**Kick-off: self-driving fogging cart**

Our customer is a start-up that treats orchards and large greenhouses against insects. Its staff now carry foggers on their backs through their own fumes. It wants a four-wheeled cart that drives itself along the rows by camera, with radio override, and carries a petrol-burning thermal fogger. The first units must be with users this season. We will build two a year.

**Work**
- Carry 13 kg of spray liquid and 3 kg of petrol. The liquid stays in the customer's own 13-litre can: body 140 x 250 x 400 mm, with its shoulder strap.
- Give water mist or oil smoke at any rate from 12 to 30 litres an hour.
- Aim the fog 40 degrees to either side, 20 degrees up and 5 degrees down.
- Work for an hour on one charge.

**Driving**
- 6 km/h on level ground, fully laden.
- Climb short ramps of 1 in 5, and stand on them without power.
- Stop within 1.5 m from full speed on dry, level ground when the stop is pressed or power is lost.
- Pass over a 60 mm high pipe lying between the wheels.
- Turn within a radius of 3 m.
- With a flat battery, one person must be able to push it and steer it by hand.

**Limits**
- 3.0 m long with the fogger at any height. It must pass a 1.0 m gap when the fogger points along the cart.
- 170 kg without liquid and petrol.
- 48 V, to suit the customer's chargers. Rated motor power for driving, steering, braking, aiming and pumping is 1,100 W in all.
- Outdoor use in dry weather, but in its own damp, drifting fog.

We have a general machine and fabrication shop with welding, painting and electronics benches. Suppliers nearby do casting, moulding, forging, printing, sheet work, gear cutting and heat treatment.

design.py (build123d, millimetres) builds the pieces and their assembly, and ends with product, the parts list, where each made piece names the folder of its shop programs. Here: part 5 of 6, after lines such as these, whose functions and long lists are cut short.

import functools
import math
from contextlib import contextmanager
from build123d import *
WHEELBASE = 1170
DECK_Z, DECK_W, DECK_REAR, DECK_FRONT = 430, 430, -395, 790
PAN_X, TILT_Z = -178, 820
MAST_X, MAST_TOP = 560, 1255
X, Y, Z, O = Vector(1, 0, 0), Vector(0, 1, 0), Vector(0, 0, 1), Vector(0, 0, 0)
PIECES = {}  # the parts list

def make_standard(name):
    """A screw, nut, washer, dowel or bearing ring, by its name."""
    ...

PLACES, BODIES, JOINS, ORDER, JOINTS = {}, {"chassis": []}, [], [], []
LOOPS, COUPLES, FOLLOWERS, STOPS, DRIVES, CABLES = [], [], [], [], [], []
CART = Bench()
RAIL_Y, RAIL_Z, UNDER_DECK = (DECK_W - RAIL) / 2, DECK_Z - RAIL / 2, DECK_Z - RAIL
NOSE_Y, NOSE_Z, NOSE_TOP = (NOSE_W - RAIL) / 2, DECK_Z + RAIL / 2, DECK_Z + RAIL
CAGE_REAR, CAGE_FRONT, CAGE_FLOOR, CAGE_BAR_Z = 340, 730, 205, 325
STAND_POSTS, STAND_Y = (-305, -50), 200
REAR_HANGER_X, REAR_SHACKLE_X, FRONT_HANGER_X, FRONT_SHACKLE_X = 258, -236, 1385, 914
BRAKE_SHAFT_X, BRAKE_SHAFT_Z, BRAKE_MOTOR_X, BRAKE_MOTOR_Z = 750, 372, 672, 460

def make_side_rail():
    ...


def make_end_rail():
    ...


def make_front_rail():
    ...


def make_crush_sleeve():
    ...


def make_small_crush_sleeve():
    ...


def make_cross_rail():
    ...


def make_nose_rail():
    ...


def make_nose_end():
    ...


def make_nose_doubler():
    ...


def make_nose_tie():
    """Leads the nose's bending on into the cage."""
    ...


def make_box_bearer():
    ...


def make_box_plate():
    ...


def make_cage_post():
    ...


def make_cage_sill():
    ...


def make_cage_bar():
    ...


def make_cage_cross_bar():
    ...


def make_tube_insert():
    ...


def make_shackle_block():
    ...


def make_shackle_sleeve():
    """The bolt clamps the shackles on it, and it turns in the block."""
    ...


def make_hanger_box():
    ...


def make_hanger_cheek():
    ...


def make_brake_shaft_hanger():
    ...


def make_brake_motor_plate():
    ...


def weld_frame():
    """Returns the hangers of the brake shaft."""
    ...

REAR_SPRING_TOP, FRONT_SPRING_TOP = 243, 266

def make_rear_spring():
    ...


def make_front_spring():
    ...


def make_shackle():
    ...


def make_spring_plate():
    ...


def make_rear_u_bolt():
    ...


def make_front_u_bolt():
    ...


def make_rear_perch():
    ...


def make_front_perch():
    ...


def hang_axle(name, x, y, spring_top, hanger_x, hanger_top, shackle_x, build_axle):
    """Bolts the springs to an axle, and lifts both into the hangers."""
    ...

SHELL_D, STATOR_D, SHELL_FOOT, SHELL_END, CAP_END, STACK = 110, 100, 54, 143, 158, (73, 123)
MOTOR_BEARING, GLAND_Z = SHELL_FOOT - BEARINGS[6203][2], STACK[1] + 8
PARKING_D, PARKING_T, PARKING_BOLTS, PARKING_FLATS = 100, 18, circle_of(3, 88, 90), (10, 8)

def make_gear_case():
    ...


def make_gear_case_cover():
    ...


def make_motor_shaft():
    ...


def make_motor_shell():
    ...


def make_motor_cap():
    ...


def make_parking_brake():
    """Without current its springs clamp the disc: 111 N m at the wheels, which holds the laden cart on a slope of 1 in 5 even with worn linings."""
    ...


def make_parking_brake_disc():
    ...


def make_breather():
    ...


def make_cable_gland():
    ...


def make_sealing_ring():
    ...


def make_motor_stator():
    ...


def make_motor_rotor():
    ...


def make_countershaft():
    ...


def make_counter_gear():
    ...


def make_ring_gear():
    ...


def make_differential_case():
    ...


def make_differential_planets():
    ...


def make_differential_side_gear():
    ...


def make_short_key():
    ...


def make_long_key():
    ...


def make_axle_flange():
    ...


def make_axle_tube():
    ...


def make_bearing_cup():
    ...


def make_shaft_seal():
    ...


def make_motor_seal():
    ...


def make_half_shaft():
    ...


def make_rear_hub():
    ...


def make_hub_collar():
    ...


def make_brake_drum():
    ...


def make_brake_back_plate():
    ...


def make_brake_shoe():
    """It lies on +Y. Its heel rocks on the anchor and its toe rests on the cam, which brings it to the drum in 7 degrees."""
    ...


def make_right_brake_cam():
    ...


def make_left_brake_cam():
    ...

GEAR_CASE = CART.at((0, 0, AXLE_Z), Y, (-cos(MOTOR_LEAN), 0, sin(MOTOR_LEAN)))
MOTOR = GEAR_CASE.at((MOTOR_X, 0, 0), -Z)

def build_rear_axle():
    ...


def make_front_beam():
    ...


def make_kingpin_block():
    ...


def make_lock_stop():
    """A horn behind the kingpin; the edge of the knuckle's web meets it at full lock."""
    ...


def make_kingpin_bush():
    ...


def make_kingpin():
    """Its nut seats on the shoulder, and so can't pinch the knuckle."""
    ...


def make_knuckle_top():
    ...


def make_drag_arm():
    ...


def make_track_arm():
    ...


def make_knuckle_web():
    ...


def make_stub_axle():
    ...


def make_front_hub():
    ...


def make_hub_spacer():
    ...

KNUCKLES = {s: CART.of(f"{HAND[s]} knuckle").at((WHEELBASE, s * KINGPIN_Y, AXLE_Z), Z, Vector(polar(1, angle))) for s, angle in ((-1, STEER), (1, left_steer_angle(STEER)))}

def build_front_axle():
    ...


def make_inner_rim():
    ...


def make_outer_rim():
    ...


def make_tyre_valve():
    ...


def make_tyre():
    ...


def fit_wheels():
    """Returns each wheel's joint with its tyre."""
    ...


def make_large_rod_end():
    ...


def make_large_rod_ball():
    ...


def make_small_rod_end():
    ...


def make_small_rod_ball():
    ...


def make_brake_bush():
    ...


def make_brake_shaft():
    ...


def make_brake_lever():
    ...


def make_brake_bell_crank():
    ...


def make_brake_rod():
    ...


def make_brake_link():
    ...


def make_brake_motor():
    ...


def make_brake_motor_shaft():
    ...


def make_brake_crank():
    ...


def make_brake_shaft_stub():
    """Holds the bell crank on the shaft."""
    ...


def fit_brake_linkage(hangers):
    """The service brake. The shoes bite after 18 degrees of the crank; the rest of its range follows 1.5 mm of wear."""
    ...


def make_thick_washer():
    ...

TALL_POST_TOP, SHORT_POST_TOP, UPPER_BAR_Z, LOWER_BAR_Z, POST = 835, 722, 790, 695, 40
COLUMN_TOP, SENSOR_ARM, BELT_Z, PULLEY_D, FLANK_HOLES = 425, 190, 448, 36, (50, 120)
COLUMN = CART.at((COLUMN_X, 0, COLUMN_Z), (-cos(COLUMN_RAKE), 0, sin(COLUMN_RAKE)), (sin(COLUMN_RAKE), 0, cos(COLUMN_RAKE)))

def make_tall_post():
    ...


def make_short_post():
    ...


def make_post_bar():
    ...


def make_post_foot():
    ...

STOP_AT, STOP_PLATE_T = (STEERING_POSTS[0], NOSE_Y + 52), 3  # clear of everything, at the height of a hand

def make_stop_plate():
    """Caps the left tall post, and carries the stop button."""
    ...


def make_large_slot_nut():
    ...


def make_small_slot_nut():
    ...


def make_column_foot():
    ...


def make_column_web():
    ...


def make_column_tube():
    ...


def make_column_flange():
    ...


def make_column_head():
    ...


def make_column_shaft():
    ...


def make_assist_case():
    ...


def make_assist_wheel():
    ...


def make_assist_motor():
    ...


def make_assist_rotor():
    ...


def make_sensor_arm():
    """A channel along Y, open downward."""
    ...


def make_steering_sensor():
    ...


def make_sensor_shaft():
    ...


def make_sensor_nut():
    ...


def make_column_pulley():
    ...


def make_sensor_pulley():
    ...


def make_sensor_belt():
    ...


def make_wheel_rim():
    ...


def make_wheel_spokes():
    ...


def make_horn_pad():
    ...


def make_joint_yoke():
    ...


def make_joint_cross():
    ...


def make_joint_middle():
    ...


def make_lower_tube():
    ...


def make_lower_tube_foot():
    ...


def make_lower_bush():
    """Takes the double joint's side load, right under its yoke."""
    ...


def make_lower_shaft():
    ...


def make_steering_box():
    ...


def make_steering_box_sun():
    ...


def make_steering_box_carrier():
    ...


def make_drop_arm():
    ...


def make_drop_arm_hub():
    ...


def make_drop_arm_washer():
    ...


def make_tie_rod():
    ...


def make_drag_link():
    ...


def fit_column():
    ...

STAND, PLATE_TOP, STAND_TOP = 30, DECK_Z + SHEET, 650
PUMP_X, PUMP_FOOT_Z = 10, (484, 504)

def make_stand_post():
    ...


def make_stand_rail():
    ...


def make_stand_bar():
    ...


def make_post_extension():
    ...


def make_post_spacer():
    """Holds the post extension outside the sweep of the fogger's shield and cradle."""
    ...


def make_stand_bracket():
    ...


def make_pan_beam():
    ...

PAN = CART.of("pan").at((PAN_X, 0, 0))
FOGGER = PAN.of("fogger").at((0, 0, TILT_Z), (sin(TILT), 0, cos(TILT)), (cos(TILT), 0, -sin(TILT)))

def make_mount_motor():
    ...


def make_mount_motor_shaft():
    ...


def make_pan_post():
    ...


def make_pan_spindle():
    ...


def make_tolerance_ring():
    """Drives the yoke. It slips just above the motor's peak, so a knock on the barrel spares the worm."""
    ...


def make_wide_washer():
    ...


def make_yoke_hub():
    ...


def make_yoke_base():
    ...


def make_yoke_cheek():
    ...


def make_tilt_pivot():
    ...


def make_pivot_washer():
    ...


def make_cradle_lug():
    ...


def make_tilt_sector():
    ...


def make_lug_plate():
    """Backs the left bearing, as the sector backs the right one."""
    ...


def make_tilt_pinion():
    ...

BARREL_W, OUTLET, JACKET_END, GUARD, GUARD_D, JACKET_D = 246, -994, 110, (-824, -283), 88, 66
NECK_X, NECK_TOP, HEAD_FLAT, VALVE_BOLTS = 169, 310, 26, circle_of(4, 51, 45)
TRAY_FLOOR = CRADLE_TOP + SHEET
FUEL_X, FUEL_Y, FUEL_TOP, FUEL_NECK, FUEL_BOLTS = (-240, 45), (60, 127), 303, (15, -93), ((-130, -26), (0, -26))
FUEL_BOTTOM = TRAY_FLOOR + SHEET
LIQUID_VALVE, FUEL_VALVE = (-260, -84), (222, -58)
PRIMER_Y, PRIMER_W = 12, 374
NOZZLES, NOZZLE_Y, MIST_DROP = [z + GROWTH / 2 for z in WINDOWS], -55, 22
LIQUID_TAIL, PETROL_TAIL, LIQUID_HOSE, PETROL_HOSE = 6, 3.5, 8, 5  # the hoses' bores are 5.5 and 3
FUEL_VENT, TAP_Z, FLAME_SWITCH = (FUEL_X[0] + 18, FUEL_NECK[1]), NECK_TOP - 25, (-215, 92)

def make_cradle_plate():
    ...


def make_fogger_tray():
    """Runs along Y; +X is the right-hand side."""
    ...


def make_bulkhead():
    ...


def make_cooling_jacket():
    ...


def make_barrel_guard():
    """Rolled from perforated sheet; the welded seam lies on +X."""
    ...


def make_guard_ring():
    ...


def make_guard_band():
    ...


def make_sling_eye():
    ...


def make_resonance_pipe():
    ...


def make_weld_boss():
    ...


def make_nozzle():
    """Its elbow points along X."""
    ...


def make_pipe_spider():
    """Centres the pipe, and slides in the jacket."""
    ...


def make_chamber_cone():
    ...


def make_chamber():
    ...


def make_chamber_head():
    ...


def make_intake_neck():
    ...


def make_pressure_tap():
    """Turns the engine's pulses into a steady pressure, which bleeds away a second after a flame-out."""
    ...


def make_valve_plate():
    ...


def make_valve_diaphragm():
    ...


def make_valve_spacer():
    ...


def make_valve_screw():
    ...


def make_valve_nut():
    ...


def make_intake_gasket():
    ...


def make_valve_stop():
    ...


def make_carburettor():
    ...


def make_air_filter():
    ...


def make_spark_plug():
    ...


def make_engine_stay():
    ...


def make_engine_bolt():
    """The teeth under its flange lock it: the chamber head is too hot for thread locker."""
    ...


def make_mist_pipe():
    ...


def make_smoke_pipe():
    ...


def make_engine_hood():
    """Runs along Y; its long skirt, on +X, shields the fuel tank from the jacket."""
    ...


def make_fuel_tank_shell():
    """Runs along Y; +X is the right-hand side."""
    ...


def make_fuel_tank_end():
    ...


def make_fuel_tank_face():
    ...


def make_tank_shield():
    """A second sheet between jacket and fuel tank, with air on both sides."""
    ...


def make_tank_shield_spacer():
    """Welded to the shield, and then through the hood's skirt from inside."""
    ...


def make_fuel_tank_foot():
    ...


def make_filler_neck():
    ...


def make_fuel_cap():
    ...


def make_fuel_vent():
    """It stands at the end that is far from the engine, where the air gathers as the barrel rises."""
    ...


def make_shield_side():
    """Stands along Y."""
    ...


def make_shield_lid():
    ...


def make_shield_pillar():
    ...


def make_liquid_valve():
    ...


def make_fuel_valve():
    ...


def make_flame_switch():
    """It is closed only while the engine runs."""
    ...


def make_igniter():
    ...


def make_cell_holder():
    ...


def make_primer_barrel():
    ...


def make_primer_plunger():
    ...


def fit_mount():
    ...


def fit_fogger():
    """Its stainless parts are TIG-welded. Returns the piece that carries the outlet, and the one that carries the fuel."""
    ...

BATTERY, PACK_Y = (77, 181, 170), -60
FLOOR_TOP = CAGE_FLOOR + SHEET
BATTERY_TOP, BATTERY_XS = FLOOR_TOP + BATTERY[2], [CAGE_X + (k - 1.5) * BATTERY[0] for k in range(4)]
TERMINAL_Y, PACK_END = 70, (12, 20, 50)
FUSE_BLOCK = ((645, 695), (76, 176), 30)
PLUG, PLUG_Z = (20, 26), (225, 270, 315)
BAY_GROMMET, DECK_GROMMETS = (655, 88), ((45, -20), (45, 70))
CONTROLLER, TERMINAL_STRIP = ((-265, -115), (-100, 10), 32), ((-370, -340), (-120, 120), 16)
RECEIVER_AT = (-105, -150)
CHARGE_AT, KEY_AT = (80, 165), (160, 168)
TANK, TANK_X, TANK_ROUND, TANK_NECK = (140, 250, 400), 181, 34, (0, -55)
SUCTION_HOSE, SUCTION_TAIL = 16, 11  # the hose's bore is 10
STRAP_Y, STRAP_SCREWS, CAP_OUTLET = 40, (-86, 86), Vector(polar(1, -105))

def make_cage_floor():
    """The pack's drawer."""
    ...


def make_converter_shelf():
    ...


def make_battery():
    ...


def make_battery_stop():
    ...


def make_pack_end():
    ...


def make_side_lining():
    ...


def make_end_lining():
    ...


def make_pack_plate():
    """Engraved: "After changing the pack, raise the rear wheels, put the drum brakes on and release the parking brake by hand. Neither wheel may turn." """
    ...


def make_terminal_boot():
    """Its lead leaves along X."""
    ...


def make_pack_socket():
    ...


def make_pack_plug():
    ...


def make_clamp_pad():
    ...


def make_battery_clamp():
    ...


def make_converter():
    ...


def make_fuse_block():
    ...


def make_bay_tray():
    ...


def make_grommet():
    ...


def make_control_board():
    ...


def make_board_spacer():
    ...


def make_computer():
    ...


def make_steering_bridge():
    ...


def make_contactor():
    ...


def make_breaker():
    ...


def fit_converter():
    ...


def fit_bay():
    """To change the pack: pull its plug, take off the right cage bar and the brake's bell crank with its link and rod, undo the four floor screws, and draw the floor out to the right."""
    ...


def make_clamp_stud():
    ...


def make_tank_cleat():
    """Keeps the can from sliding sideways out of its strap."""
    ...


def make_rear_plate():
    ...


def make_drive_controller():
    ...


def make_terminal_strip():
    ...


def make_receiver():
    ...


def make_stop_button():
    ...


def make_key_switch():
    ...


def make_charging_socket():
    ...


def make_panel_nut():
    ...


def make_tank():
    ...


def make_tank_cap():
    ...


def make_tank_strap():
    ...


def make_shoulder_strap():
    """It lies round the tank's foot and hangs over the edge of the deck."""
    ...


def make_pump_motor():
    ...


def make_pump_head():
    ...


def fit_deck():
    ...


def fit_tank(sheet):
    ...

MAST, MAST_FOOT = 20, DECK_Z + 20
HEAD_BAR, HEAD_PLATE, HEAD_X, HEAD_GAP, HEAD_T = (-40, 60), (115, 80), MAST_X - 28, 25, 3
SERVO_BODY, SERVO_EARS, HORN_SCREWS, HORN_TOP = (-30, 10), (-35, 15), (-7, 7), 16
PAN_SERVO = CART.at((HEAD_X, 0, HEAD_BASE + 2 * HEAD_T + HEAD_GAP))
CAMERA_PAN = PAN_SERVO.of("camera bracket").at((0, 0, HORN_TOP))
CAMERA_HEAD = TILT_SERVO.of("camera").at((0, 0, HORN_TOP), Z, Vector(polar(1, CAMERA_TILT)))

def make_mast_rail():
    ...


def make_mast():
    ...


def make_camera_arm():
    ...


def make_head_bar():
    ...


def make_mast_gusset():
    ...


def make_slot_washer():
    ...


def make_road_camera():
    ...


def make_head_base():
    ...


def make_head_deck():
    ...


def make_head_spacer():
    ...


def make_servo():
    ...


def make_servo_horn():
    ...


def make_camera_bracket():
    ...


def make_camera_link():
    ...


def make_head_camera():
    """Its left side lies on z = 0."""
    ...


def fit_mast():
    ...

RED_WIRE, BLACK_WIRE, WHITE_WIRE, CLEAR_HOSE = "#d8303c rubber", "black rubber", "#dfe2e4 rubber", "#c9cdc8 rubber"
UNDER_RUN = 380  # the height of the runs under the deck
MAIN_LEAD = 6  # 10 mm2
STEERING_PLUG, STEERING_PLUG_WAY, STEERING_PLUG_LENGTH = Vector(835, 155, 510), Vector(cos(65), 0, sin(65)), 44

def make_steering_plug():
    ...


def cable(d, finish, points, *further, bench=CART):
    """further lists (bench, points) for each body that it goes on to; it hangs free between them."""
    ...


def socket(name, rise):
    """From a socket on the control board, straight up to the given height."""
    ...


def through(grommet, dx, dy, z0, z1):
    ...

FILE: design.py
def lay_cables():
    CART.put("Steering plug", STEERING_PLUG, STEERING_PLUG_WAY, way=Y)
    lug_z, near, far = BATTERY_TOP + 3.5, PACK_Y - TERMINAL_Y, PACK_Y + TERMINAL_Y
    for a, b, y in zip(BATTERY_XS, BATTERY_XS[1:], (near, far, near)):
        cable(MAIN_LEAD, RED_WIRE, [(a + 7, y, lug_z), (b - 7, y, lug_z)])
    minus, plus = BATTERY_XS[0], BATTERY_XS[-1]
    power, signals = DECK_GROMMETS
    controller, strip_x = CONTROLLER[0][1], TERMINAL_STRIP[0][1]
    plug_x, inner, outer, fuses = CAGE_REAR - PLUG[0] / 2, 7 - RAIL_Y, -7 - RAIL_Y, FLOOR_TOP + FUSE_BLOCK[2]

    # 48 V
    cable(MAIN_LEAD, BLACK_WIRE, [(minus - 7, far, lug_z), (plug_x, far, lug_z), (plug_x, inner, lug_z), (plug_x, inner, PLUG_Z[2])])
    cable(MAIN_LEAD, RED_WIRE, [(plus, far + 7, lug_z), (plus, 42, lug_z), (385, 42, lug_z), (plug_x, 42, 392), (plug_x, outer, 392), (plug_x, outer, PLUG_Z[2])])
    cable(MAIN_LEAD, RED_WIRE, [(plug_x, inner, PLUG_Z[0]), (plug_x, inner, 203), (plug_x, 122, 203), (plug_x, 122, 285), (660, 122, 285), *through(BAY_GROMMET, 5, 7, 350, 438), (660, 125, 438)])
    cable(MAIN_LEAD, RED_WIRE, [(670, 142, 450), (670, 142, 492), (670, 28, 492), (670, 28, 455)])
    cable(MAIN_LEAD, RED_WIRE, [(649, 50, 440), *through(BAY_GROMMET, -6, -7, 440, 365), (430, 70, 365), (200, -9.5, UNDER_RUN), *through(power, 0, 10.5, UNDER_RUN, 490), (-20, -2, 490), (-60, 0, 448), (controller, 0, 448)])
    cable(MAIN_LEAD, BLACK_WIRE, [(plug_x - 6, outer, PLUG_Z[0]), (plug_x - 6, outer, 195), (285, -25, 195), (285, -25, 322), *through(power, -7, 5, 322, 478), (-20, -13, 478), (-60, -12, 448), (controller, -12, 448)])
    cable(5, RED_WIRE, [(648, 125, 425), *through(BAY_GROMMET, -7, 7, 425, fuses)])
    cable(5, BLACK_WIRE, [(plug_x + 5, outer, PLUG_Z[0]), (plug_x + 5, outer, 190), (plug_x + 5, 155, 190), (plug_x + 5, 155, 275), (655, 155, 275), (655, 155, fuses)])
    cable(7, BLACK_WIRE, [(*CHARGE_AT, PLATE_TOP - 40), (*CHARGE_AT, 330), (300, 170, 295), (685, 168, 295), (685, 168, fuses)])
    cable(7, BLACK_WIRE, [(FUSE_BLOCK[0][0], 100, 228), (625, 100, 228)])
    leads = [MOTOR.point(0, -reach, GLAND_Z) for reach in (130, 46)]
    cable(9, BLACK_WIRE, [(controller, -27, 448), (-70, -27, 448), (-20, -23.5, 490), *through(power, 0, -3.5, 490, 370), (20, -131, 370), *leads])

    # 12 V
    cable(9, BLACK_WIRE, [(625, 160, 228), (FUSE_BLOCK[0][0], 160, 228)])
    cable(8, BLACK_WIRE, [*through(BAY_GROMMET, 6, -5, fuses, 490), (640, -35, 490), (640, -35, 442)])
    cable(7, RED_WIRE, [(680, 138, fuses), (680, 138, 300), (315, 138, 300), (315, 30, 345), (315, 0, 480), *socket("supply", 480)[::-1]])
    cable(8, BLACK_WIRE, [(668, -35, 442), (668, -35, 500), (740, 110, 470), STEERING_PLUG - STEERING_PLUG_WAY * 30, STEERING_PLUG])
    behind_plug = STEERING_PLUG + STEERING_PLUG_WAY * STEERING_PLUG_LENGTH
    cable(8, BLACK_WIRE, [behind_plug, behind_plug + STEERING_PLUG_WAY * 55, (930, 162, 645), (1060, 162, 635), (1085, 125, 677), (1114, 125, 677)])
    cable(5, BLACK_WIRE, [*socket("brake", 475), (600, -75, 475), (BRAKE_MOTOR_X, -65, BRAKE_MOTOR_Z), (BRAKE_MOTOR_X, -100, BRAKE_MOTOR_Z)])
    coil = [MOTOR.point(0, -reach, CAP_END + PARKING_T / 2) for reach in (120, PARKING_D / 2)]
    cable(4, BLACK_WIRE, [*socket("parking brake", 445), (485, -150, 445), (305, -160, 445), (305, -167, 350), (0, -167, 350), *coil])
    cable(3, RED_WIRE, [*socket("contactor", 445), (510, 28, 415), (635, 28, 415)])
    cable(5, RED_WIRE, [*socket("stop loop", 490), (390, 30, 490), (295, 120, 470), (295, 160, 367), (KEY_AT[0] + 5, KEY_AT[1], 367), (KEY_AT[0] + 5, KEY_AT[1], PLATE_TOP - 40)])
    stop = TALL_POST_TOP + STOP_PLATE_T - 40
    cable(5, BLACK_WIRE, [(KEY_AT[0] - 5, KEY_AT[1], PLATE_TOP - 40), (KEY_AT[0] - 5, KEY_AT[1], 355), (300, 168, 355), (420, 182, 388), (715, 182, 395), (STOP_AT[0] - 60, 182, 395), (*STOP_AT, 440), (*STOP_AT, stop)])
    cable(8, BLACK_WIRE, [*socket("rear harness", 468), (295, -70, 468), (295, -50, 352), (150, 75, 352), *through(signals, 0, 5, 352, 490), (-15, 75, 490), (-70, 75, 440), (strip_x, 75, 440)])
    cable(4, BLACK_WIRE, [(strip_x, -113, 438), (-70, -113, 438), (PUMP_X, -165, 440), (PUMP_X, -STAND_Y, 470), (PUMP_X, -STAND_Y, 516)])
    cable(4, BLACK_WIRE, [(PUMP_X + 27, -STAND_Y, 615), (PUMP_X + 62, -STAND_Y, 615), (PUMP_X + 58, -STAND_Y, 560), (PUMP_X + 40, -STAND_Y, 532), (PUMP_X + 27, -STAND_Y, 530)])
    cable(5, BLACK_WIRE, [(strip_x, 105, 440), (-250, 105, 440), (PAN_X, 160, 520), (PAN_X, 160, 632), (PAN_X, 115, 632)])
    cable(5, BLACK_WIRE, [(strip_x, 55, 440), (-200, 55, 440), (PAN_X + 45, 30, 525), (PAN_X + 45, 30, 590), (PAN_X + 45, 60, 600)], (PAN, [(84, 22, 728), (87, -4.5, 728)]))
    cable(4, BLACK_WIRE, [(strip_x, 35, 440), (-200, 35, 440), (PAN_X + 35, 10, 525), (PAN_X + 35, 10, 650), (PAN_X + 35, 40, 670)], (PAN, [(33, 40, 746), (33, 22, 746), (36, 22, 800), (8, 18, 815), (0, 18, 826)]), (FOGGER, [(-10, 22, 50), (-10, 22, 112), (-252, -15, 112), (-252, -50, 108)]))
    cable(3, BLACK_WIRE, [(-268, -50, 108), (-268, 55, 125), (20, 60, 150), (20, 62, 322), (236, 62, 322), (236, -20, 350), (222, -58, 350), (*FUEL_VALVE, 327)], bench=FOGGER)
    cable(3, BLACK_WIRE, [(-260, -50, 118), (-260, FLAME_SWITCH[1], 135), (*FLAME_SWITCH, 135), (*FLAME_SWITCH, TRAY_FLOOR + 32)], bench=FOGGER)

    # Signals
    cable(4, WHITE_WIRE, [*socket("drive", 455), (315, -105, 455), (315, -90, 340), (150, 64, 340), *through(signals, 0, -6, 340, 475), (-135, 45, 452), (-135, 10, 452)])
    cable(3, BLACK_WIRE, [*socket("receiver", 456), (303, -130, 456), (303, -115, 362), *through(power, 8, -8, 362, 470), (-40, -150, 480), (*RECEIVER_AT, 490), (*RECEIVER_AT, 447)])
    cable(4, WHITE_WIRE, [*socket("computer", 470), (470, 20, 470), (470, 25, 416), (470, 55, 416)])
    cable(4, RED_WIRE, [*socket("bridge", 464), (618, -62, 464), (642, -62, 470), (655, -62, 442)])
    sensor = COLUMN.point(-SENSOR_ARM, 0, COLUMN_TOP - 19)
    cable(3, BLACK_WIRE, [*socket("steering sensor", 490), (720, -20, 515), (900, 70, 480), (935, 90, 690), sensor + COLUMN.way(-Z) * 45, sensor])
    behind = MAST_X - MAST / 2 - 3
    cable(4, BLACK_WIRE, [*socket("servos", 500), (behind, -7, 520), (behind, -7, 1200), (455, -7, 1240), (455, 0, 1290), (HEAD_X + SERVO_BODY[0], 0, 1290)])
    cable(3, BLACK_WIRE, [(HEAD_X + SERVO_BODY[0], 7, 1283), (462, 12, 1283), (462, 12, 1322), (452, 12, 1345)], (CAMERA_PAN, [(-14, 6, 64), (-14, 30, 64), (-34, 48, 56), (-34, 48, 34), (-10, 48, 34)]))
    cable(4, WHITE_WIRE, [(480, 70, 432), (480, 70, 475), (behind, -1, 540), (behind, -1, 790), (500, -60, 820), (500, -125, 847), (MAST_X - 28, -125, 847)])
    cable(4, BLACK_WIRE, [(480, 100, 432), (480, 100, 490), (behind, 5, 570), (behind, 5, 1180), (445, -20, 1230), (445, -20, 1275), (420, -20, 1300)], (CAMERA_HEAD, [(-12, 8, 20), (18, 0, 20)]))

    # Ignition: the fogger's own cells; the plug is earthed through its body
    cable(4, RED_WIRE, [(-170, -29, 350), (-205, -29, 350)], bench=FOGGER)
    cable(6, BLACK_WIRE, [(-282, -29, 346), (-308, -29, 346), (-308, 62, 335), (-250, 66, 190), (60, 70, 125), (NECK_X, 0, 125), (NECK_X, 0, BARREL_W - HEAD_FLAT - 48)], bench=FOGGER)


def lay_hoses():
    cap = Vector(TANK_X + TANK_NECK[0], TANK_NECK[1], PLATE_TOP + TANK[2] + 51)
    port_y, (valve_x, valve_y) = 34 - STAND_Y, LIQUID_VALVE
    cable(SUCTION_HOSE, BLACK_WIRE, [cap + CAP_OUTLET * 24, cap + CAP_OUTLET * 95, (190, -165, 700), (280, -205, 455), (90, -205, 455), (PUMP_X, -75, 460), (PUMP_X, -100, 648), (PUMP_X, port_y, 648)])
    cable(LIQUID_HOSE, CLEAR_HOSE, [(PUMP_X, port_y, 676), (PUMP_X, -50, 676), (-20, 20, 560), (PAN_X + 57, 30, 525), (PAN_X + 57, 30, 630), (PAN_X + 57, 60, 650)], (PAN, [(45, 40, 742), (45, 10, 742), (45, 10, 800), (12, 10, 811), (2, 10, 826)]), (FOGGER, [(-10, 10, 50), (-10, 10, 94), (valve_x, 10, 94), (valve_x, valve_y + 42, 94)]))
    cable(LIQUID_HOSE, CLEAR_HOSE, [(valve_x - 7, valve_y + 27, 126), (valve_x - 7, NOZZLE_Y, 202), (-301, NOZZLE_Y, 202)], bench=FOGGER)
    cable(LIQUID_HOSE, CLEAR_HOSE, [(valve_x + 7, valve_y + 27, 126), (valve_x + 7, NOZZLE_Y, BARREL_W), (-300, NOZZLE_Y, BARREL_W)], bench=FOGGER)
    valve_x, valve_y = FUEL_VALVE
    cable(PETROL_HOSE, CLEAR_HOSE, [(*FUEL_NECK, 339), (*FUEL_NECK, 362), (150, -85, 345), (205, -90, 385), (256, -45, 350), (256, -5, 312), (valve_x, -5, 307), (valve_x, valve_y + 28, 307)], bench=FOGGER)
    cable(PETROL_HOSE, CLEAR_HOSE, [(valve_x, valve_y - 28, 307), (valve_x, -112, 307), (NECK_X, -112, 329.5), (NECK_X, -41, 329.5)], bench=FOGGER)
    cable(PETROL_HOSE, CLEAR_HOSE, [(97, PRIMER_Y, PRIMER_W - 19), (97, 6, 334.5), (NECK_X - 29, 0, 334.5)], bench=FOGGER)
    switch_x, switch_y = FLAME_SWITCH
    cable(PETROL_HOSE, WHITE_WIRE, [(NECK_X, 49, TAP_Z), (NECK_X, 85, TAP_Z), (50, 84, 240), (-80, switch_y, TRAY_FLOOR + 14), (switch_x + 22, switch_y, TRAY_FLOOR + 14)], bench=FOGGER)  # PTFE

def assemble():
    """Places every copy, in the order of assembly; returns the wheels with their tyres, the outlet and the two tanks."""
    hangers = weld_frame()
    fit_converter()
    hang_axle("Rear", 0, RAIL_Y, REAR_SPRING_TOP, REAR_HANGER_X, UNDER_DECK, REAR_SHACKLE_X, build_rear_axle)
    hang_axle("Front", WHEELBASE, NOSE_Y, FRONT_SPRING_TOP, FRONT_HANGER_X, DECK_Z, FRONT_SHACKLE_X, build_front_axle)
    fit_bay()
    fit_brake_linkage(hangers)
    fit_column()
    wheels = fit_wheels()
    sheet = fit_deck()
    fit_mount()
    jacket, fuel_tank = fit_fogger()
    tank = fit_tank(sheet)
    fit_mast()
    lay_cables()
    lay_hoses()
    return wheels, jacket, fuel_tank, tank


if __name__ == "__main__":
    wheels, jacket, fuel_tank, tank = assemble()
    assembly = Compound(children=[
        *[at * make_side_rail() for at in PLACES["Side rail"]],  # Side rail
        *[at * make_end_rail() for at in PLACES["End rail"]],  # End rail
        *[at * make_front_rail() for at in PLACES["Front rail"]],  # Front rail
        *[at * make_cross_rail() for at in PLACES["Cross rail"]],  # Cross rail
        *[at * make_nose_tie() for at in PLACES["Nose tie"]],  # Nose tie
        *[at * make_cage_post() for at in PLACES["Cage post"]],  # Cage post
        *[at * make_small_crush_sleeve() for at in PLACES["Small crush sleeve"]],  # Small crush sleeve
        *[at * make_cage_cross_bar() for at in PLACES["Cage cross bar"]],  # Cage cross bar
        *[at * make_cage_sill() for at in PLACES["Cage sill"]],  # Cage sill
        *[at * make_cage_bar() for at in PLACES["Cage bar"]],  # Cage bar
        *[at * make_nose_rail() for at in PLACES["Nose rail"]],  # Nose rail
        *[at * make_nose_end() for at in PLACES["Nose end"]],  # Nose end
        *[at * make_box_bearer() for at in PLACES["Box bearer"]],  # Box bearer
        *[at * make_box_plate() for at in PLACES["Box plate"]],  # Box plate
        *[at * make_crush_sleeve() for at in PLACES["Crush sleeve"]],  # Crush sleeve
        *[at * make_nose_doubler() for at in PLACES["Nose doubler"]],  # Nose doubler
        *[at * make_shackle_block() for at in PLACES["Shackle block"]],  # Shackle block
        *[at * make_hanger_box() for at in PLACES["Hanger box"]],  # Hanger box
        *[at * make_hanger_cheek() for at in PLACES["Hanger cheek"]],  # Hanger cheek
        *[at * make_brake_shaft_hanger() for at in PLACES["Brake shaft hanger"]],  # Brake shaft hanger
        *[at * make_brake_motor_plate() for at in PLACES["Brake motor plate"]],  # Brake motor plate
        *[at * make_converter_shelf() for at in PLACES["Converter shelf"]],  # Converter shelf
        *[at * make_converter() for at in PLACES["Converter"]],  # Converter
        *[at * make_fuse_block() for at in PLACES["Fuse block"]],  # Fuse block
        *[at * make_gear_case() for at in PLACES["Gear case"]],  # Gear case
        *[at * make_motor_seal() for at in PLACES["Motor seal"]],  # Motor seal
        *[at * make_motor_shaft() for at in PLACES["Motor shaft"]],  # Motor shaft
        *[at * make_motor_rotor() for at in PLACES["Motor rotor"]],  # Motor rotor
        *[at * make_motor_shell() for at in PLACES["Motor shell"]],  # Motor shell
        *[at * make_motor_stator() for at in PLACES["Motor stator"]],  # Motor stator
        *[at * make_motor_cap() for at in PLACES["Motor cap"]],  # Motor cap
        *[at * make_cable_gland() for at in PLACES["Cable gland"]],  # Cable gland
        *[at * make_parking_brake() for at in PLACES["Parking brake"]],  # Parking brake
        *[at * make_parking_brake_disc() for at in PLACES["Parking brake disc"]],  # Parking brake disc
        *[at * make_countershaft() for at in PLACES["Countershaft"]],  # Countershaft
        *[at * make_short_key() for at in PLACES["Short key"]],  # Short key
        *[at * make_counter_gear() for at in PLACES["Counter gear"]],  # Counter gear
        *[at * make_differential_case() for at in PLACES["Differential case"]],  # Differential case
        *[at * make_differential_planets() for at in PLACES["Differential planets"]],  # Differential planets
        *[at * make_differential_side_gear() for at in PLACES["Differential side gear"]],  # Differential side gear
        *[at * make_ring_gear() for at in PLACES["Ring gear"]],  # Ring gear
        *[at * make_gear_case_cover() for at in PLACES["Gear case cover"]],  # Gear case cover
        *[at * make_breather() for at in PLACES["Breather"]],  # Breather
        *[at * make_sealing_ring() for at in PLACES["Sealing ring"]],  # Sealing ring
        *[at * make_axle_tube() for at in PLACES["Axle tube"]],  # Axle tube
        *[at * make_axle_flange() for at in PLACES["Axle flange"]],  # Axle flange
        *[at * make_bearing_cup() for at in PLACES["Bearing cup"]],  # Bearing cup
        *[at * make_rear_perch() for at in PLACES["Rear perch"]],  # Rear perch
        *[at * make_shaft_seal() for at in PLACES["Shaft seal"]],  # Shaft seal
        *[at * make_half_shaft() for at in PLACES["Half shaft"]],  # Half shaft
        *[at * make_brake_back_plate() for at in PLACES["Brake back plate"]],  # Brake back plate
        *[at * make_right_brake_cam() for at in PLACES["Right brake cam"]],  # Right brake cam
        *[at * make_brake_shoe() for at in PLACES["Brake shoe"]],  # Brake shoe
        *[at * make_hub_collar() for at in PLACES["Hub collar"]],  # Hub collar
        *[at * make_long_key() for at in PLACES["Long key"]],  # Long key
        *[at * make_rear_hub() for at in PLACES["Rear hub"]],  # Rear hub
        *[at * make_brake_drum() for at in PLACES["Brake drum"]],  # Brake drum
        *[at * make_left_brake_cam() for at in PLACES["Left brake cam"]],  # Left brake cam
        *[at * make_rear_spring() for at in PLACES["Rear spring"]],  # Rear spring
        *[at * make_spring_plate() for at in PLACES["Spring plate"]],  # Spring plate
        *[at * make_rear_u_bolt() for at in PLACES["Rear U bolt"]],  # Rear U bolt
        *[at * make_shackle_sleeve() for at in PLACES["Shackle sleeve"]],  # Shackle sleeve
        *[at * make_shackle() for at in PLACES["Shackle"]],  # Shackle
        *[at * make_front_beam() for at in PLACES["Front beam"]],  # Front beam
        *[at * make_kingpin_block() for at in PLACES["Kingpin block"]],  # Kingpin block
        *[at * make_lock_stop() for at in PLACES["Lock stop"]],  # Lock stop
        *[at * make_front_perch() for at in PLACES["Front perch"]],  # Front perch
        *[at * make_kingpin_bush() for at in PLACES["Kingpin bush"]],  # Kingpin bush
        *[at * make_knuckle_web() for at in PLACES["Knuckle web"]],  # Knuckle web
        *[at * make_stub_axle() for at in PLACES["Stub axle"]],  # Stub axle
        *[at * make_track_arm() for at in PLACES["Track arm"]],  # Track arm
        *[at * make_drag_arm() for at in PLACES["Drag arm"]],  # Drag arm
        *[at * make_kingpin() for at in PLACES["Kingpin"]],  # Kingpin
        *[at * make_front_hub() for at in PLACES["Front hub"]],  # Front hub
        *[at * make_hub_spacer() for at in PLACES["Hub spacer"]],  # Hub spacer
        *[at * make_knuckle_top() for at in PLACES["Knuckle top"]],  # Knuckle top
        *[at * make_front_spring() for at in PLACES["Front spring"]],  # Front spring
        *[at * make_front_u_bolt() for at in PLACES["Front U bolt"]],  # Front U bolt
        *[at * make_cage_floor() for at in PLACES["Cage floor"]],  # Cage floor
        *[at * make_battery_stop() for at in PLACES["Battery stop"]],  # Battery stop
        *[at * make_pack_end() for at in PLACES["Pack end"]],  # Pack end
        *[at * make_side_lining() for at in PLACES["Side lining"]],  # Side lining
        *[at * make_end_lining() for at in PLACES["End lining"]],  # End lining
        *[at * make_pack_plate() for at in PLACES["Pack plate"]],  # Pack plate
        *[at * make_battery() for at in PLACES["Battery"]],  # Battery
        *[at * make_terminal_boot() for at in PLACES["Terminal boot"]],  # Terminal boot
        *[at * make_clamp_stud() for at in PLACES["Clamp stud"]],  # Clamp stud
        *[at * make_clamp_pad() for at in PLACES["Clamp pad"]],  # Clamp pad
        *[at * make_battery_clamp() for at in PLACES["Battery clamp"]],  # Battery clamp
        *[at * make_tube_insert() for at in PLACES["Tube insert"]],  # Tube insert
        *[at * make_pack_socket() for at in PLACES["Pack socket"]],  # Pack socket
        *[at * make_pack_plug() for at in PLACES["Pack plug"]],  # Pack plug
        *[at * make_bay_tray() for at in PLACES["Bay tray"]],  # Bay tray
        *[at * make_grommet() for at in PLACES["Grommet"]],  # Grommet
        *[at * make_board_spacer() for at in PLACES["Board spacer"]],  # Board spacer
        *[at * make_control_board() for at in PLACES["Control board"]],  # Control board
        *[at * make_computer() for at in PLACES["Computer"]],  # Computer
        *[at * make_steering_bridge() for at in PLACES["Steering bridge"]],  # Steering bridge
        *[at * make_contactor() for at in PLACES["Contactor"]],  # Contactor
        *[at * make_breaker() for at in PLACES["Breaker"]],  # Breaker
        *[at * make_brake_bush() for at in PLACES["Brake bush"]],  # Brake bush
        *[at * make_brake_shaft() for at in PLACES["Brake shaft"]],  # Brake shaft
        *[at * make_brake_bell_crank() for at in PLACES["Brake bell crank"]],  # Brake bell crank
        *[at * make_brake_lever() for at in PLACES["Brake lever"]],  # Brake lever
        *[at * make_thick_washer() for at in PLACES["Thick washer"]],  # Thick washer
        *[at * make_brake_shaft_stub() for at in PLACES["Brake shaft stub"]],  # Brake shaft stub
        *[at * make_brake_motor() for at in PLACES["Brake motor"]],  # Brake motor
        *[at * make_brake_motor_shaft() for at in PLACES["Brake motor shaft"]],  # Brake motor shaft
        *[at * make_brake_crank() for at in PLACES["Brake crank"]],  # Brake crank
        *[at * make_brake_link() for at in PLACES["Brake link"]],  # Brake link
        *[at * make_small_rod_end() for at in PLACES["Small rod end"]],  # Small rod end
        *[at * make_small_rod_ball() for at in PLACES["Small rod ball"]],  # Small rod ball
        *[at * make_brake_rod() for at in PLACES["Brake rod"]],  # Brake rod
        *[at * make_post_bar() for at in PLACES["Post bar"]],  # Post bar
        *[at * make_tall_post() for at in PLACES["Tall post"]],  # Tall post
        *[at * make_short_post() for at in PLACES["Short post"]],  # Short post
        *[at * make_post_foot() for at in PLACES["Post foot"]],  # Post foot
        *[at * make_stop_plate() for at in PLACES["Stop plate"]],  # Stop plate
        *[at * make_stop_button() for at in PLACES["Stop button"]],  # Stop button
        *[at * make_panel_nut() for at in PLACES["Panel nut"]],  # Panel nut
        *[at * make_column_tube() for at in PLACES["Column tube"]],  # Column tube
        *[at * make_column_flange() for at in PLACES["Column flange"]],  # Column flange
        *[at * make_column_head() for at in PLACES["Column head"]],  # Column head
        *[at * make_column_web() for at in PLACES["Column web"]],  # Column web
        *[at * make_column_foot() for at in PLACES["Column foot"]],  # Column foot
        *[at * make_column_shaft() for at in PLACES["Column shaft"]],  # Column shaft
        *[at * make_assist_case() for at in PLACES["Assist case"]],  # Assist case
        *[at * make_assist_wheel() for at in PLACES["Assist wheel"]],  # Assist wheel
        *[at * make_assist_motor() for at in PLACES["Assist motor"]],  # Assist motor
        *[at * make_assist_rotor() for at in PLACES["Assist rotor"]],  # Assist rotor
        *[at * make_sensor_arm() for at in PLACES["Sensor arm"]],  # Sensor arm
        *[at * make_steering_sensor() for at in PLACES["Steering sensor"]],  # Steering sensor
        *[at * make_sensor_shaft() for at in PLACES["Sensor shaft"]],  # Sensor shaft
        *[at * make_sensor_nut() for at in PLACES["Sensor nut"]],  # Sensor nut
        *[at * make_sensor_pulley() for at in PLACES["Sensor pulley"]],  # Sensor pulley
        *[at * make_column_pulley() for at in PLACES["Column pulley"]],  # Column pulley
        *[at * make_sensor_belt() for at in PLACES["Sensor belt"]],  # Sensor belt
        *[at * make_wheel_spokes() for at in PLACES["Wheel spokes"]],  # Wheel spokes
        *[at * make_wheel_rim() for at in PLACES["Wheel rim"]],  # Wheel rim
        *[at * make_horn_pad() for at in PLACES["Horn pad"]],  # Horn pad
        *[at * make_joint_yoke() for at in PLACES["Joint yoke"]],  # Joint yoke
        *[at * make_joint_middle() for at in PLACES["Joint middle"]],  # Joint middle
        *[at * make_joint_cross() for at in PLACES["Joint cross"]],  # Joint cross
        *[at * make_lower_tube() for at in PLACES["Lower tube"]],  # Lower tube
        *[at * make_lower_tube_foot() for at in PLACES["Lower tube foot"]],  # Lower tube foot
        *[at * make_lower_bush() for at in PLACES["Lower bush"]],  # Lower bush
        *[at * make_lower_shaft() for at in PLACES["Lower shaft"]],  # Lower shaft
        *[at * make_steering_box() for at in PLACES["Steering box"]],  # Steering box
        *[at * make_steering_box_sun() for at in PLACES["Steering box sun"]],  # Steering box sun
        *[at * make_steering_box_carrier() for at in PLACES["Steering box carrier"]],  # Steering box carrier
        *[at * make_drop_arm_hub() for at in PLACES["Drop arm hub"]],  # Drop arm hub
        *[at * make_drop_arm() for at in PLACES["Drop arm"]],  # Drop arm
        *[at * make_drop_arm_washer() for at in PLACES["Drop arm washer"]],  # Drop arm washer
        *[at * make_drag_link() for at in PLACES["Drag link"]],  # Drag link
        *[at * make_large_rod_end() for at in PLACES["Large rod end"]],  # Large rod end
        *[at * make_large_rod_ball() for at in PLACES["Large rod ball"]],  # Large rod ball
        *[at * make_tie_rod() for at in PLACES["Tie rod"]],  # Tie rod
        *[at * make_inner_rim() for at in PLACES["Inner rim"]],  # Inner rim
        *[at * make_outer_rim() for at in PLACES["Outer rim"]],  # Outer rim
        *[at * make_tyre_valve() for at in PLACES["Tyre valve"]],  # Tyre valve
        *[at * make_tyre() for at in PLACES["Tyre"]],  # Tyre
        *[at * make_rear_plate() for at in PLACES["Rear plate"]],  # Rear plate
        *[at * make_drive_controller() for at in PLACES["Drive controller"]],  # Drive controller
        *[at * make_terminal_strip() for at in PLACES["Terminal strip"]],  # Terminal strip
        *[at * make_receiver() for at in PLACES["Receiver"]],  # Receiver
        *[at * make_charging_socket() for at in PLACES["Charging socket"]],  # Charging socket
        *[at * make_key_switch() for at in PLACES["Key switch"]],  # Key switch
        *[at * make_tank_cleat() for at in PLACES["Tank cleat"]],  # Tank cleat
        *[at * make_stand_bar() for at in PLACES["Stand bar"]],  # Stand bar
        *[at * make_stand_rail() for at in PLACES["Stand rail"]],  # Stand rail
        *[at * make_large_slot_nut() for at in PLACES["Large slot nut"]],  # Large slot nut
        *[at * make_stand_post() for at in PLACES["Stand post"]],  # Stand post
        *[at * make_stand_bracket() for at in PLACES["Stand bracket"]],  # Stand bracket
        *[at * make_post_extension() for at in PLACES["Post extension"]],  # Post extension
        *[at * make_post_spacer() for at in PLACES["Post spacer"]],  # Post spacer
        *[at * make_pump_motor() for at in PLACES["Pump motor"]],  # Pump motor
        *[at * make_pump_head() for at in PLACES["Pump head"]],  # Pump head
        *[at * make_pan_beam() for at in PLACES["Pan beam"]],  # Pan beam
        *[at * make_mount_motor() for at in PLACES["Mount motor"]],  # Mount motor
        *[at * make_mount_motor_shaft() for at in PLACES["Mount motor shaft"]],  # Mount motor shaft
        *[at * make_pan_post() for at in PLACES["Pan post"]],  # Pan post

        *[at * make_pan_spindle() for at in PLACES["Pan spindle"]],  # Pan spindle
        *[at * make_tolerance_ring() for at in PLACES["Tolerance ring"]],  # Tolerance ring
        *[at * make_yoke_hub() for at in PLACES["Yoke hub"]],  # Yoke hub
        *[at * make_yoke_base() for at in PLACES["Yoke base"]],  # Yoke base
        *[at * make_yoke_cheek() for at in PLACES["Yoke cheek"]],  # Yoke cheek
        *[at * make_wide_washer() for at in PLACES["Wide washer"]],  # Wide washer
        *[at * make_tilt_pinion() for at in PLACES["Tilt pinion"]],  # Tilt pinion
        *[at * make_tilt_pivot() for at in PLACES["Tilt pivot"]],  # Tilt pivot
        *[at * make_pivot_washer() for at in PLACES["Pivot washer"]],  # Pivot washer
        *[at * make_cradle_lug() for at in PLACES["Cradle lug"]],  # Cradle lug
        *[at * make_tilt_sector() for at in PLACES["Tilt sector"]],  # Tilt sector
        *[at * make_lug_plate() for at in PLACES["Lug plate"]],  # Lug plate
        *[at * make_cradle_plate() for at in PLACES["Cradle plate"]],  # Cradle plate
        *[at * make_fogger_tray() for at in PLACES["Fogger tray"]],  # Fogger tray
        *[at * make_cooling_jacket() for at in PLACES["Cooling jacket"]],  # Cooling jacket
        *[at * make_bulkhead() for at in PLACES["Bulkhead"]],  # Bulkhead
        *[at * make_resonance_pipe() for at in PLACES["Resonance pipe"]],  # Resonance pipe
        *[at * make_pipe_spider() for at in PLACES["Pipe spider"]],  # Pipe spider
        *[at * make_weld_boss() for at in PLACES["Weld boss"]],  # Weld boss
        *[at * make_chamber_cone() for at in PLACES["Chamber cone"]],  # Chamber cone
        *[at * make_chamber() for at in PLACES["Chamber"]],  # Chamber
        *[at * make_chamber_head() for at in PLACES["Chamber head"]],  # Chamber head
        *[at * make_intake_neck() for at in PLACES["Intake neck"]],  # Intake neck
        *[at * make_guard_ring() for at in PLACES["Guard ring"]],  # Guard ring
        *[at * make_barrel_guard() for at in PLACES["Barrel guard"]],  # Barrel guard
        *[at * make_sling_eye() for at in PLACES["Sling eye"]],  # Sling eye
        *[at * make_guard_band() for at in PLACES["Guard band"]],  # Guard band
        *[at * make_nozzle() for at in PLACES["Nozzle"]],  # Nozzle
        *[at * make_mist_pipe() for at in PLACES["Mist pipe"]],  # Mist pipe
        *[at * make_smoke_pipe() for at in PLACES["Smoke pipe"]],  # Smoke pipe
        *[at * make_pressure_tap() for at in PLACES["Pressure tap"]],  # Pressure tap
        *[at * make_spark_plug() for at in PLACES["Spark plug"]],  # Spark plug
        *[at * make_engine_stay() for at in PLACES["Engine stay"]],  # Engine stay
        *[at * make_engine_bolt() for at in PLACES["Engine bolt"]],  # Engine bolt
        *[at * make_engine_hood() for at in PLACES["Engine hood"]],  # Engine hood
        *[at * make_tank_shield_spacer() for at in PLACES["Tank shield spacer"]],  # Tank shield spacer
        *[at * make_tank_shield() for at in PLACES["Tank shield"]],  # Tank shield
        *[at * make_fuel_tank_shell() for at in PLACES["Fuel tank shell"]],  # Fuel tank shell
        *[at * make_fuel_tank_end() for at in PLACES["Fuel tank end"]],  # Fuel tank end
        *[at * make_fuel_tank_face() for at in PLACES["Fuel tank face"]],  # Fuel tank face
        *[at * make_fuel_tank_foot() for at in PLACES["Fuel tank foot"]],  # Fuel tank foot
        *[at * make_filler_neck() for at in PLACES["Filler neck"]],  # Filler neck
        *[at * make_fuel_cap() for at in PLACES["Fuel cap"]],  # Fuel cap
        *[at * make_fuel_vent() for at in PLACES["Fuel vent"]],  # Fuel vent
        *[at * make_liquid_valve() for at in PLACES["Liquid valve"]],  # Liquid valve
        *[at * make_flame_switch() for at in PLACES["Flame switch"]],  # Flame switch
        *[at * make_shield_pillar() for at in PLACES["Shield pillar"]],  # Shield pillar
        *[at * make_shield_lid() for at in PLACES["Shield lid"]],  # Shield lid
        *[at * make_shield_side() for at in PLACES["Shield side"]],  # Shield side
        *[at * make_fuel_valve() for at in PLACES["Fuel valve"]],  # Fuel valve
        *[at * make_intake_gasket() for at in PLACES["Intake gasket"]],  # Intake gasket
        *[at * make_valve_plate() for at in PLACES["Valve plate"]],  # Valve plate
        *[at * make_valve_diaphragm() for at in PLACES["Valve diaphragm"]],  # Valve diaphragm
        *[at * make_valve_spacer() for at in PLACES["Valve spacer"]],  # Valve spacer
        *[at * make_valve_stop() for at in PLACES["Valve stop"]],  # Valve stop
        *[at * make_valve_screw() for at in PLACES["Valve screw"]],  # Valve screw
        *[at * make_valve_nut() for at in PLACES["Valve nut"]],  # Valve nut
        *[at * make_carburettor() for at in PLACES["Carburettor"]],  # Carburettor
        *[at * make_air_filter() for at in PLACES["Air filter"]],  # Air filter
        *[at * make_igniter() for at in PLACES["Igniter"]],  # Igniter
        *[at * make_cell_holder() for at in PLACES["Cell holder"]],  # Cell holder
        *[at * make_primer_barrel() for at in PLACES["Primer barrel"]],  # Primer barrel
        *[at * make_primer_plunger() for at in PLACES["Primer plunger"]],  # Primer plunger
        *[at * make_tank() for at in PLACES["Tank"]],  # Tank
        *[at * make_tank_cap() for at in PLACES["Tank cap"]],  # Tank cap
        *[at * make_tank_strap() for at in PLACES["Tank strap"]],  # Tank strap
        *[at * make_shoulder_strap() for at in PLACES["Shoulder strap"]],  # Shoulder strap
        *[at * make_mast_rail() for at in PLACES["Mast rail"]],  # Mast rail
        *[at * make_mast() for at in PLACES["Mast"]],  # Mast
        *[at * make_small_slot_nut() for at in PLACES["Small slot nut"]],  # Small slot nut
        *[at * make_mast_gusset() for at in PLACES["Mast gusset"]],  # Mast gusset
        *[at * make_slot_washer() for at in PLACES["Slot washer"]],  # Slot washer
        *[at * make_camera_arm() for at in PLACES["Camera arm"]],  # Camera arm
        *[at * make_road_camera() for at in PLACES["Road camera"]],  # Road camera
        *[at * make_head_bar() for at in PLACES["Head bar"]],  # Head bar
        *[at * make_head_base() for at in PLACES["Head base"]],  # Head base
        *[at * make_head_spacer() for at in PLACES["Head spacer"]],  # Head spacer
        *[at * make_head_deck() for at in PLACES["Head deck"]],  # Head deck
        *[at * make_servo() for at in PLACES["Servo"]],  # Servo
        *[at * make_servo_horn() for at in PLACES["Servo horn"]],  # Servo horn
        *[at * make_camera_bracket() for at in PLACES["Camera bracket"]],  # Camera bracket
        *[at * make_camera_link() for at in PLACES["Camera link"]],  # Camera link
        *[at * make_head_camera() for at in PLACES["Head camera"]],  # Head camera
        *[at * make_steering_plug() for at in PLACES["Steering plug"]],  # Steering plug
        *[at * make_standard("Button screw M3x6") for at in PLACES["Button screw M3x6"]],  # Button screw M3x6
        *[at * make_standard("Button screw M4x10") for at in PLACES["Button screw M4x10"]],  # Button screw M4x10
        *[at * make_standard("Button screw M4x8") for at in PLACES["Button screw M4x8"]],  # Button screw M4x8
        *[at * make_standard("Button screw M5x12") for at in PLACES["Button screw M5x12"]],  # Button screw M5x12
        *[at * make_standard("Button screw M5x30") for at in PLACES["Button screw M5x30"]],  # Button screw M5x30
        *[at * make_standard("Button screw M5x35") for at in PLACES["Button screw M5x35"]],  # Button screw M5x35
        *[at * make_standard("Button screw M6x10") for at in PLACES["Button screw M6x10"]],  # Button screw M6x10
        *[at * make_standard("Button screw M6x12") for at in PLACES["Button screw M6x12"]],  # Button screw M6x12
        *[at * make_standard("Button screw M6x14") for at in PLACES["Button screw M6x14"]],  # Button screw M6x14
        *[at * make_standard("Button screw M6x35") for at in PLACES["Button screw M6x35"]],  # Button screw M6x35
        *[at * make_standard("Button screw M6x45") for at in PLACES["Button screw M6x45"]],  # Button screw M6x45
        *[at * make_standard("Button screw M8x12") for at in PLACES["Button screw M8x12"]],  # Button screw M8x12
        *[at * make_standard("Button screw M8x20") for at in PLACES["Button screw M8x20"]],  # Button screw M8x20
        *[at * make_standard("Button screw M8x40") for at in PLACES["Button screw M8x40"]],  # Button screw M8x40
        *[at * make_standard("Cap screw M3x12") for at in PLACES["Cap screw M3x12"]],  # Cap screw M3x12
        *[at * make_standard("Cap screw M3x16") for at in PLACES["Cap screw M3x16"]],  # Cap screw M3x16
        *[at * make_standard("Cap screw M3x35") for at in PLACES["Cap screw M3x35"]],  # Cap screw M3x35
        *[at * make_standard("Cap screw M3x6") for at in PLACES["Cap screw M3x6"]],  # Cap screw M3x6
        *[at * make_standard("Cap screw M3x8") for at in PLACES["Cap screw M3x8"]],  # Cap screw M3x8
        *[at * make_standard("Cap screw M4x16") for at in PLACES["Cap screw M4x16"]],  # Cap screw M4x16
        *[at * make_standard("Cap screw M4x20") for at in PLACES["Cap screw M4x20"]],  # Cap screw M4x20
        *[at * make_standard("Cap screw M5x110") for at in PLACES["Cap screw M5x110"]],  # Cap screw M5x110
        *[at * make_standard("Cap screw M5x16") for at in PLACES["Cap screw M5x16"]],  # Cap screw M5x16
        *[at * make_standard("Cap screw M5x45") for at in PLACES["Cap screw M5x45"]],  # Cap screw M5x45
        *[at * make_standard("Cap screw M5x55") for at in PLACES["Cap screw M5x55"]],  # Cap screw M5x55
        *[at * make_standard("Cap screw M6x16") for at in PLACES["Cap screw M6x16"]],  # Cap screw M6x16
        *[at * make_standard("Cap screw M6x20") for at in PLACES["Cap screw M6x20"]],  # Cap screw M6x20
        *[at * make_standard("Cap screw M6x30") for at in PLACES["Cap screw M6x30"]],  # Cap screw M6x30
        *[at * make_standard("Cap screw M6x70") for at in PLACES["Cap screw M6x70"]],  # Cap screw M6x70
        *[at * make_standard("Cap screw M6x90") for at in PLACES["Cap screw M6x90"]],  # Cap screw M6x90
        *[at * make_standard("Cap screw M8x16") for at in PLACES["Cap screw M8x16"]],  # Cap screw M8x16
        *[at * make_standard("Cap screw M8x40") for at in PLACES["Cap screw M8x40"]],  # Cap screw M8x40
        *[at * make_standard("Cap screw M8x45") for at in PLACES["Cap screw M8x45"]],  # Cap screw M8x45
        *[at * make_standard("Dowel 6x16") for at in PLACES["Dowel 6x16"]],  # Dowel 6x16
        *[at * make_standard("Dowel 6x20") for at in PLACES["Dowel 6x20"]],  # Dowel 6x20
        *[at * make_standard("Dowel 6x30") for at in PLACES["Dowel 6x30"]],  # Dowel 6x30
        *[at * make_standard("Dowel 6x40") for at in PLACES["Dowel 6x40"]],  # Dowel 6x40
        *[at * make_standard("Hex bolt M10x20") for at in PLACES["Hex bolt M10x20"]],  # Hex bolt M10x20
        *[at * make_standard("Hex bolt M10x25") for at in PLACES["Hex bolt M10x25"]],  # Hex bolt M10x25
        *[at * make_standard("Hex bolt M10x45") for at in PLACES["Hex bolt M10x45"]],  # Hex bolt M10x45
        *[at * make_standard("Hex bolt M10x65") for at in PLACES["Hex bolt M10x65"]],  # Hex bolt M10x65
        *[at * make_standard("Hex bolt M6x12") for at in PLACES["Hex bolt M6x12"]],  # Hex bolt M6x12
        *[at * make_standard("Hex bolt M6x16") for at in PLACES["Hex bolt M6x16"]],  # Hex bolt M6x16
        *[at * make_standard("Hex bolt M6x20") for at in PLACES["Hex bolt M6x20"]],  # Hex bolt M6x20
        *[at * make_standard("Hex bolt M8x20") for at in PLACES["Hex bolt M8x20"]],  # Hex bolt M8x20
        *[at * make_standard("Hex bolt M8x25") for at in PLACES["Hex bolt M8x25"]],  # Hex bolt M8x25
        *[at * make_standard("Inner ring 6002") for at in PLACES["Inner ring 6002"]],  # Inner ring 6002
        *[at * make_standard("Inner ring 6004") for at in PLACES["Inner ring 6004"]],  # Inner ring 6004
        *[at * make_standard("Inner ring 6005") for at in PLACES["Inner ring 6005"]],  # Inner ring 6005
        *[at * make_standard("Inner ring 6201") for at in PLACES["Inner ring 6201"]],  # Inner ring 6201
        *[at * make_standard("Inner ring 6202") for at in PLACES["Inner ring 6202"]],  # Inner ring 6202
        *[at * make_standard("Inner ring 6203") for at in PLACES["Inner ring 6203"]],  # Inner ring 6203
        *[at * make_standard("Inner ring 6204") for at in PLACES["Inner ring 6204"]],  # Inner ring 6204
        *[at * make_standard("Inner ring 6804") for at in PLACES["Inner ring 6804"]],  # Inner ring 6804
        *[at * make_standard("Inner ring 6901") for at in PLACES["Inner ring 6901"]],  # Inner ring 6901
        *[at * make_standard("Lock nut M10") for at in PLACES["Lock nut M10"]],  # Lock nut M10
        *[at * make_standard("Lock nut M12") for at in PLACES["Lock nut M12"]],  # Lock nut M12
        *[at * make_standard("Lock nut M16") for at in PLACES["Lock nut M16"]],  # Lock nut M16
        *[at * make_standard("Lock nut M3") for at in PLACES["Lock nut M3"]],  # Lock nut M3
        *[at * make_standard("Lock nut M5") for at in PLACES["Lock nut M5"]],  # Lock nut M5
        *[at * make_standard("Lock nut M6") for at in PLACES["Lock nut M6"]],  # Lock nut M6
        *[at * make_standard("Lock nut M8") for at in PLACES["Lock nut M8"]],  # Lock nut M8
        *[at * make_standard("Nut M10") for at in PLACES["Nut M10"]],  # Nut M10
        *[at * make_standard("Nut M6") for at in PLACES["Nut M6"]],  # Nut M6
        *[at * make_standard("Outer ring 6002") for at in PLACES["Outer ring 6002"]],  # Outer ring 6002
        *[at * make_standard("Outer ring 6004") for at in PLACES["Outer ring 6004"]],  # Outer ring 6004
        *[at * make_standard("Outer ring 6005") for at in PLACES["Outer ring 6005"]],  # Outer ring 6005
        *[at * make_standard("Outer ring 6201") for at in PLACES["Outer ring 6201"]],  # Outer ring 6201
        *[at * make_standard("Outer ring 6202") for at in PLACES["Outer ring 6202"]],  # Outer ring 6202
        *[at * make_standard("Outer ring 6203") for at in PLACES["Outer ring 6203"]],  # Outer ring 6203
        *[at * make_standard("Outer ring 6204") for at in PLACES["Outer ring 6204"]],  # Outer ring 6204
        *[at * make_standard("Outer ring 6804") for at in PLACES["Outer ring 6804"]],  # Outer ring 6804
        *[at * make_standard("Outer ring 6901") for at in PLACES["Outer ring 6901"]],  # Outer ring 6901
        *[at * make_standard("Set screw M4x6") for at in PLACES["Set screw M4x6"]],  # Set screw M4x6
        *[at * make_standard("Set screw M5x10") for at in PLACES["Set screw M5x10"]],  # Set screw M5x10
        *[at * make_standard("Set screw M5x12") for at in PLACES["Set screw M5x12"]],  # Set screw M5x12
        *[at * make_standard("Sunk screw M5x16") for at in PLACES["Sunk screw M5x16"]],  # Sunk screw M5x16
        *[at * make_standard("Sunk screw M6x80") for at in PLACES["Sunk screw M6x80"]],  # Sunk screw M6x80
        *[at * make_standard("Tapping screw 4.2x9.5") for at in PLACES["Tapping screw 4.2x9.5"]],  # Tapping screw 4.2x9.5
        *[at * make_standard("Washer M12") for at in PLACES["Washer M12"]],  # Washer M12
        *[at * make_standard("Washer M16") for at in PLACES["Washer M16"]],  # Washer M16
        *[at * make_standard("Washer M8") for at in PLACES["Washer M8"]],  # Washer M8
    ])

    product = {
        "name": "Four-wheel fogging robot",
        "yearly": 2,

        "pieces": PIECES,
        "bodies": BODIES,
        "joins": JOINS,
        "joints": JOINTS,
        "loops": LOOPS,
        "couples": COUPLES,
        "followers": FOLLOWERS,
        "stops": STOPS,
        "drives": DRIVES,
        "rolls": {"along": [1, 0, 0], "wheels": wheels, "driven_by": "rear right wheel"},
        "tools": [
            {"on": jacket, "at": FOGGER.point(OUTLET, 0, BARREL_W), "payload_kg": 0},
            {"on": fuel_tank, "at": FOGGER.point(sum(FUEL_X) / 2, -sum(FUEL_Y) / 2, (FUEL_TOP + FUEL_BOTTOM) / 2), "payload_kg": 3},  # petrol
            {"on": tank, "at": (TANK_X, 0, PLATE_TOP + TANK[2] / 2), "payload_kg": 13},  # spray liquid
        ],
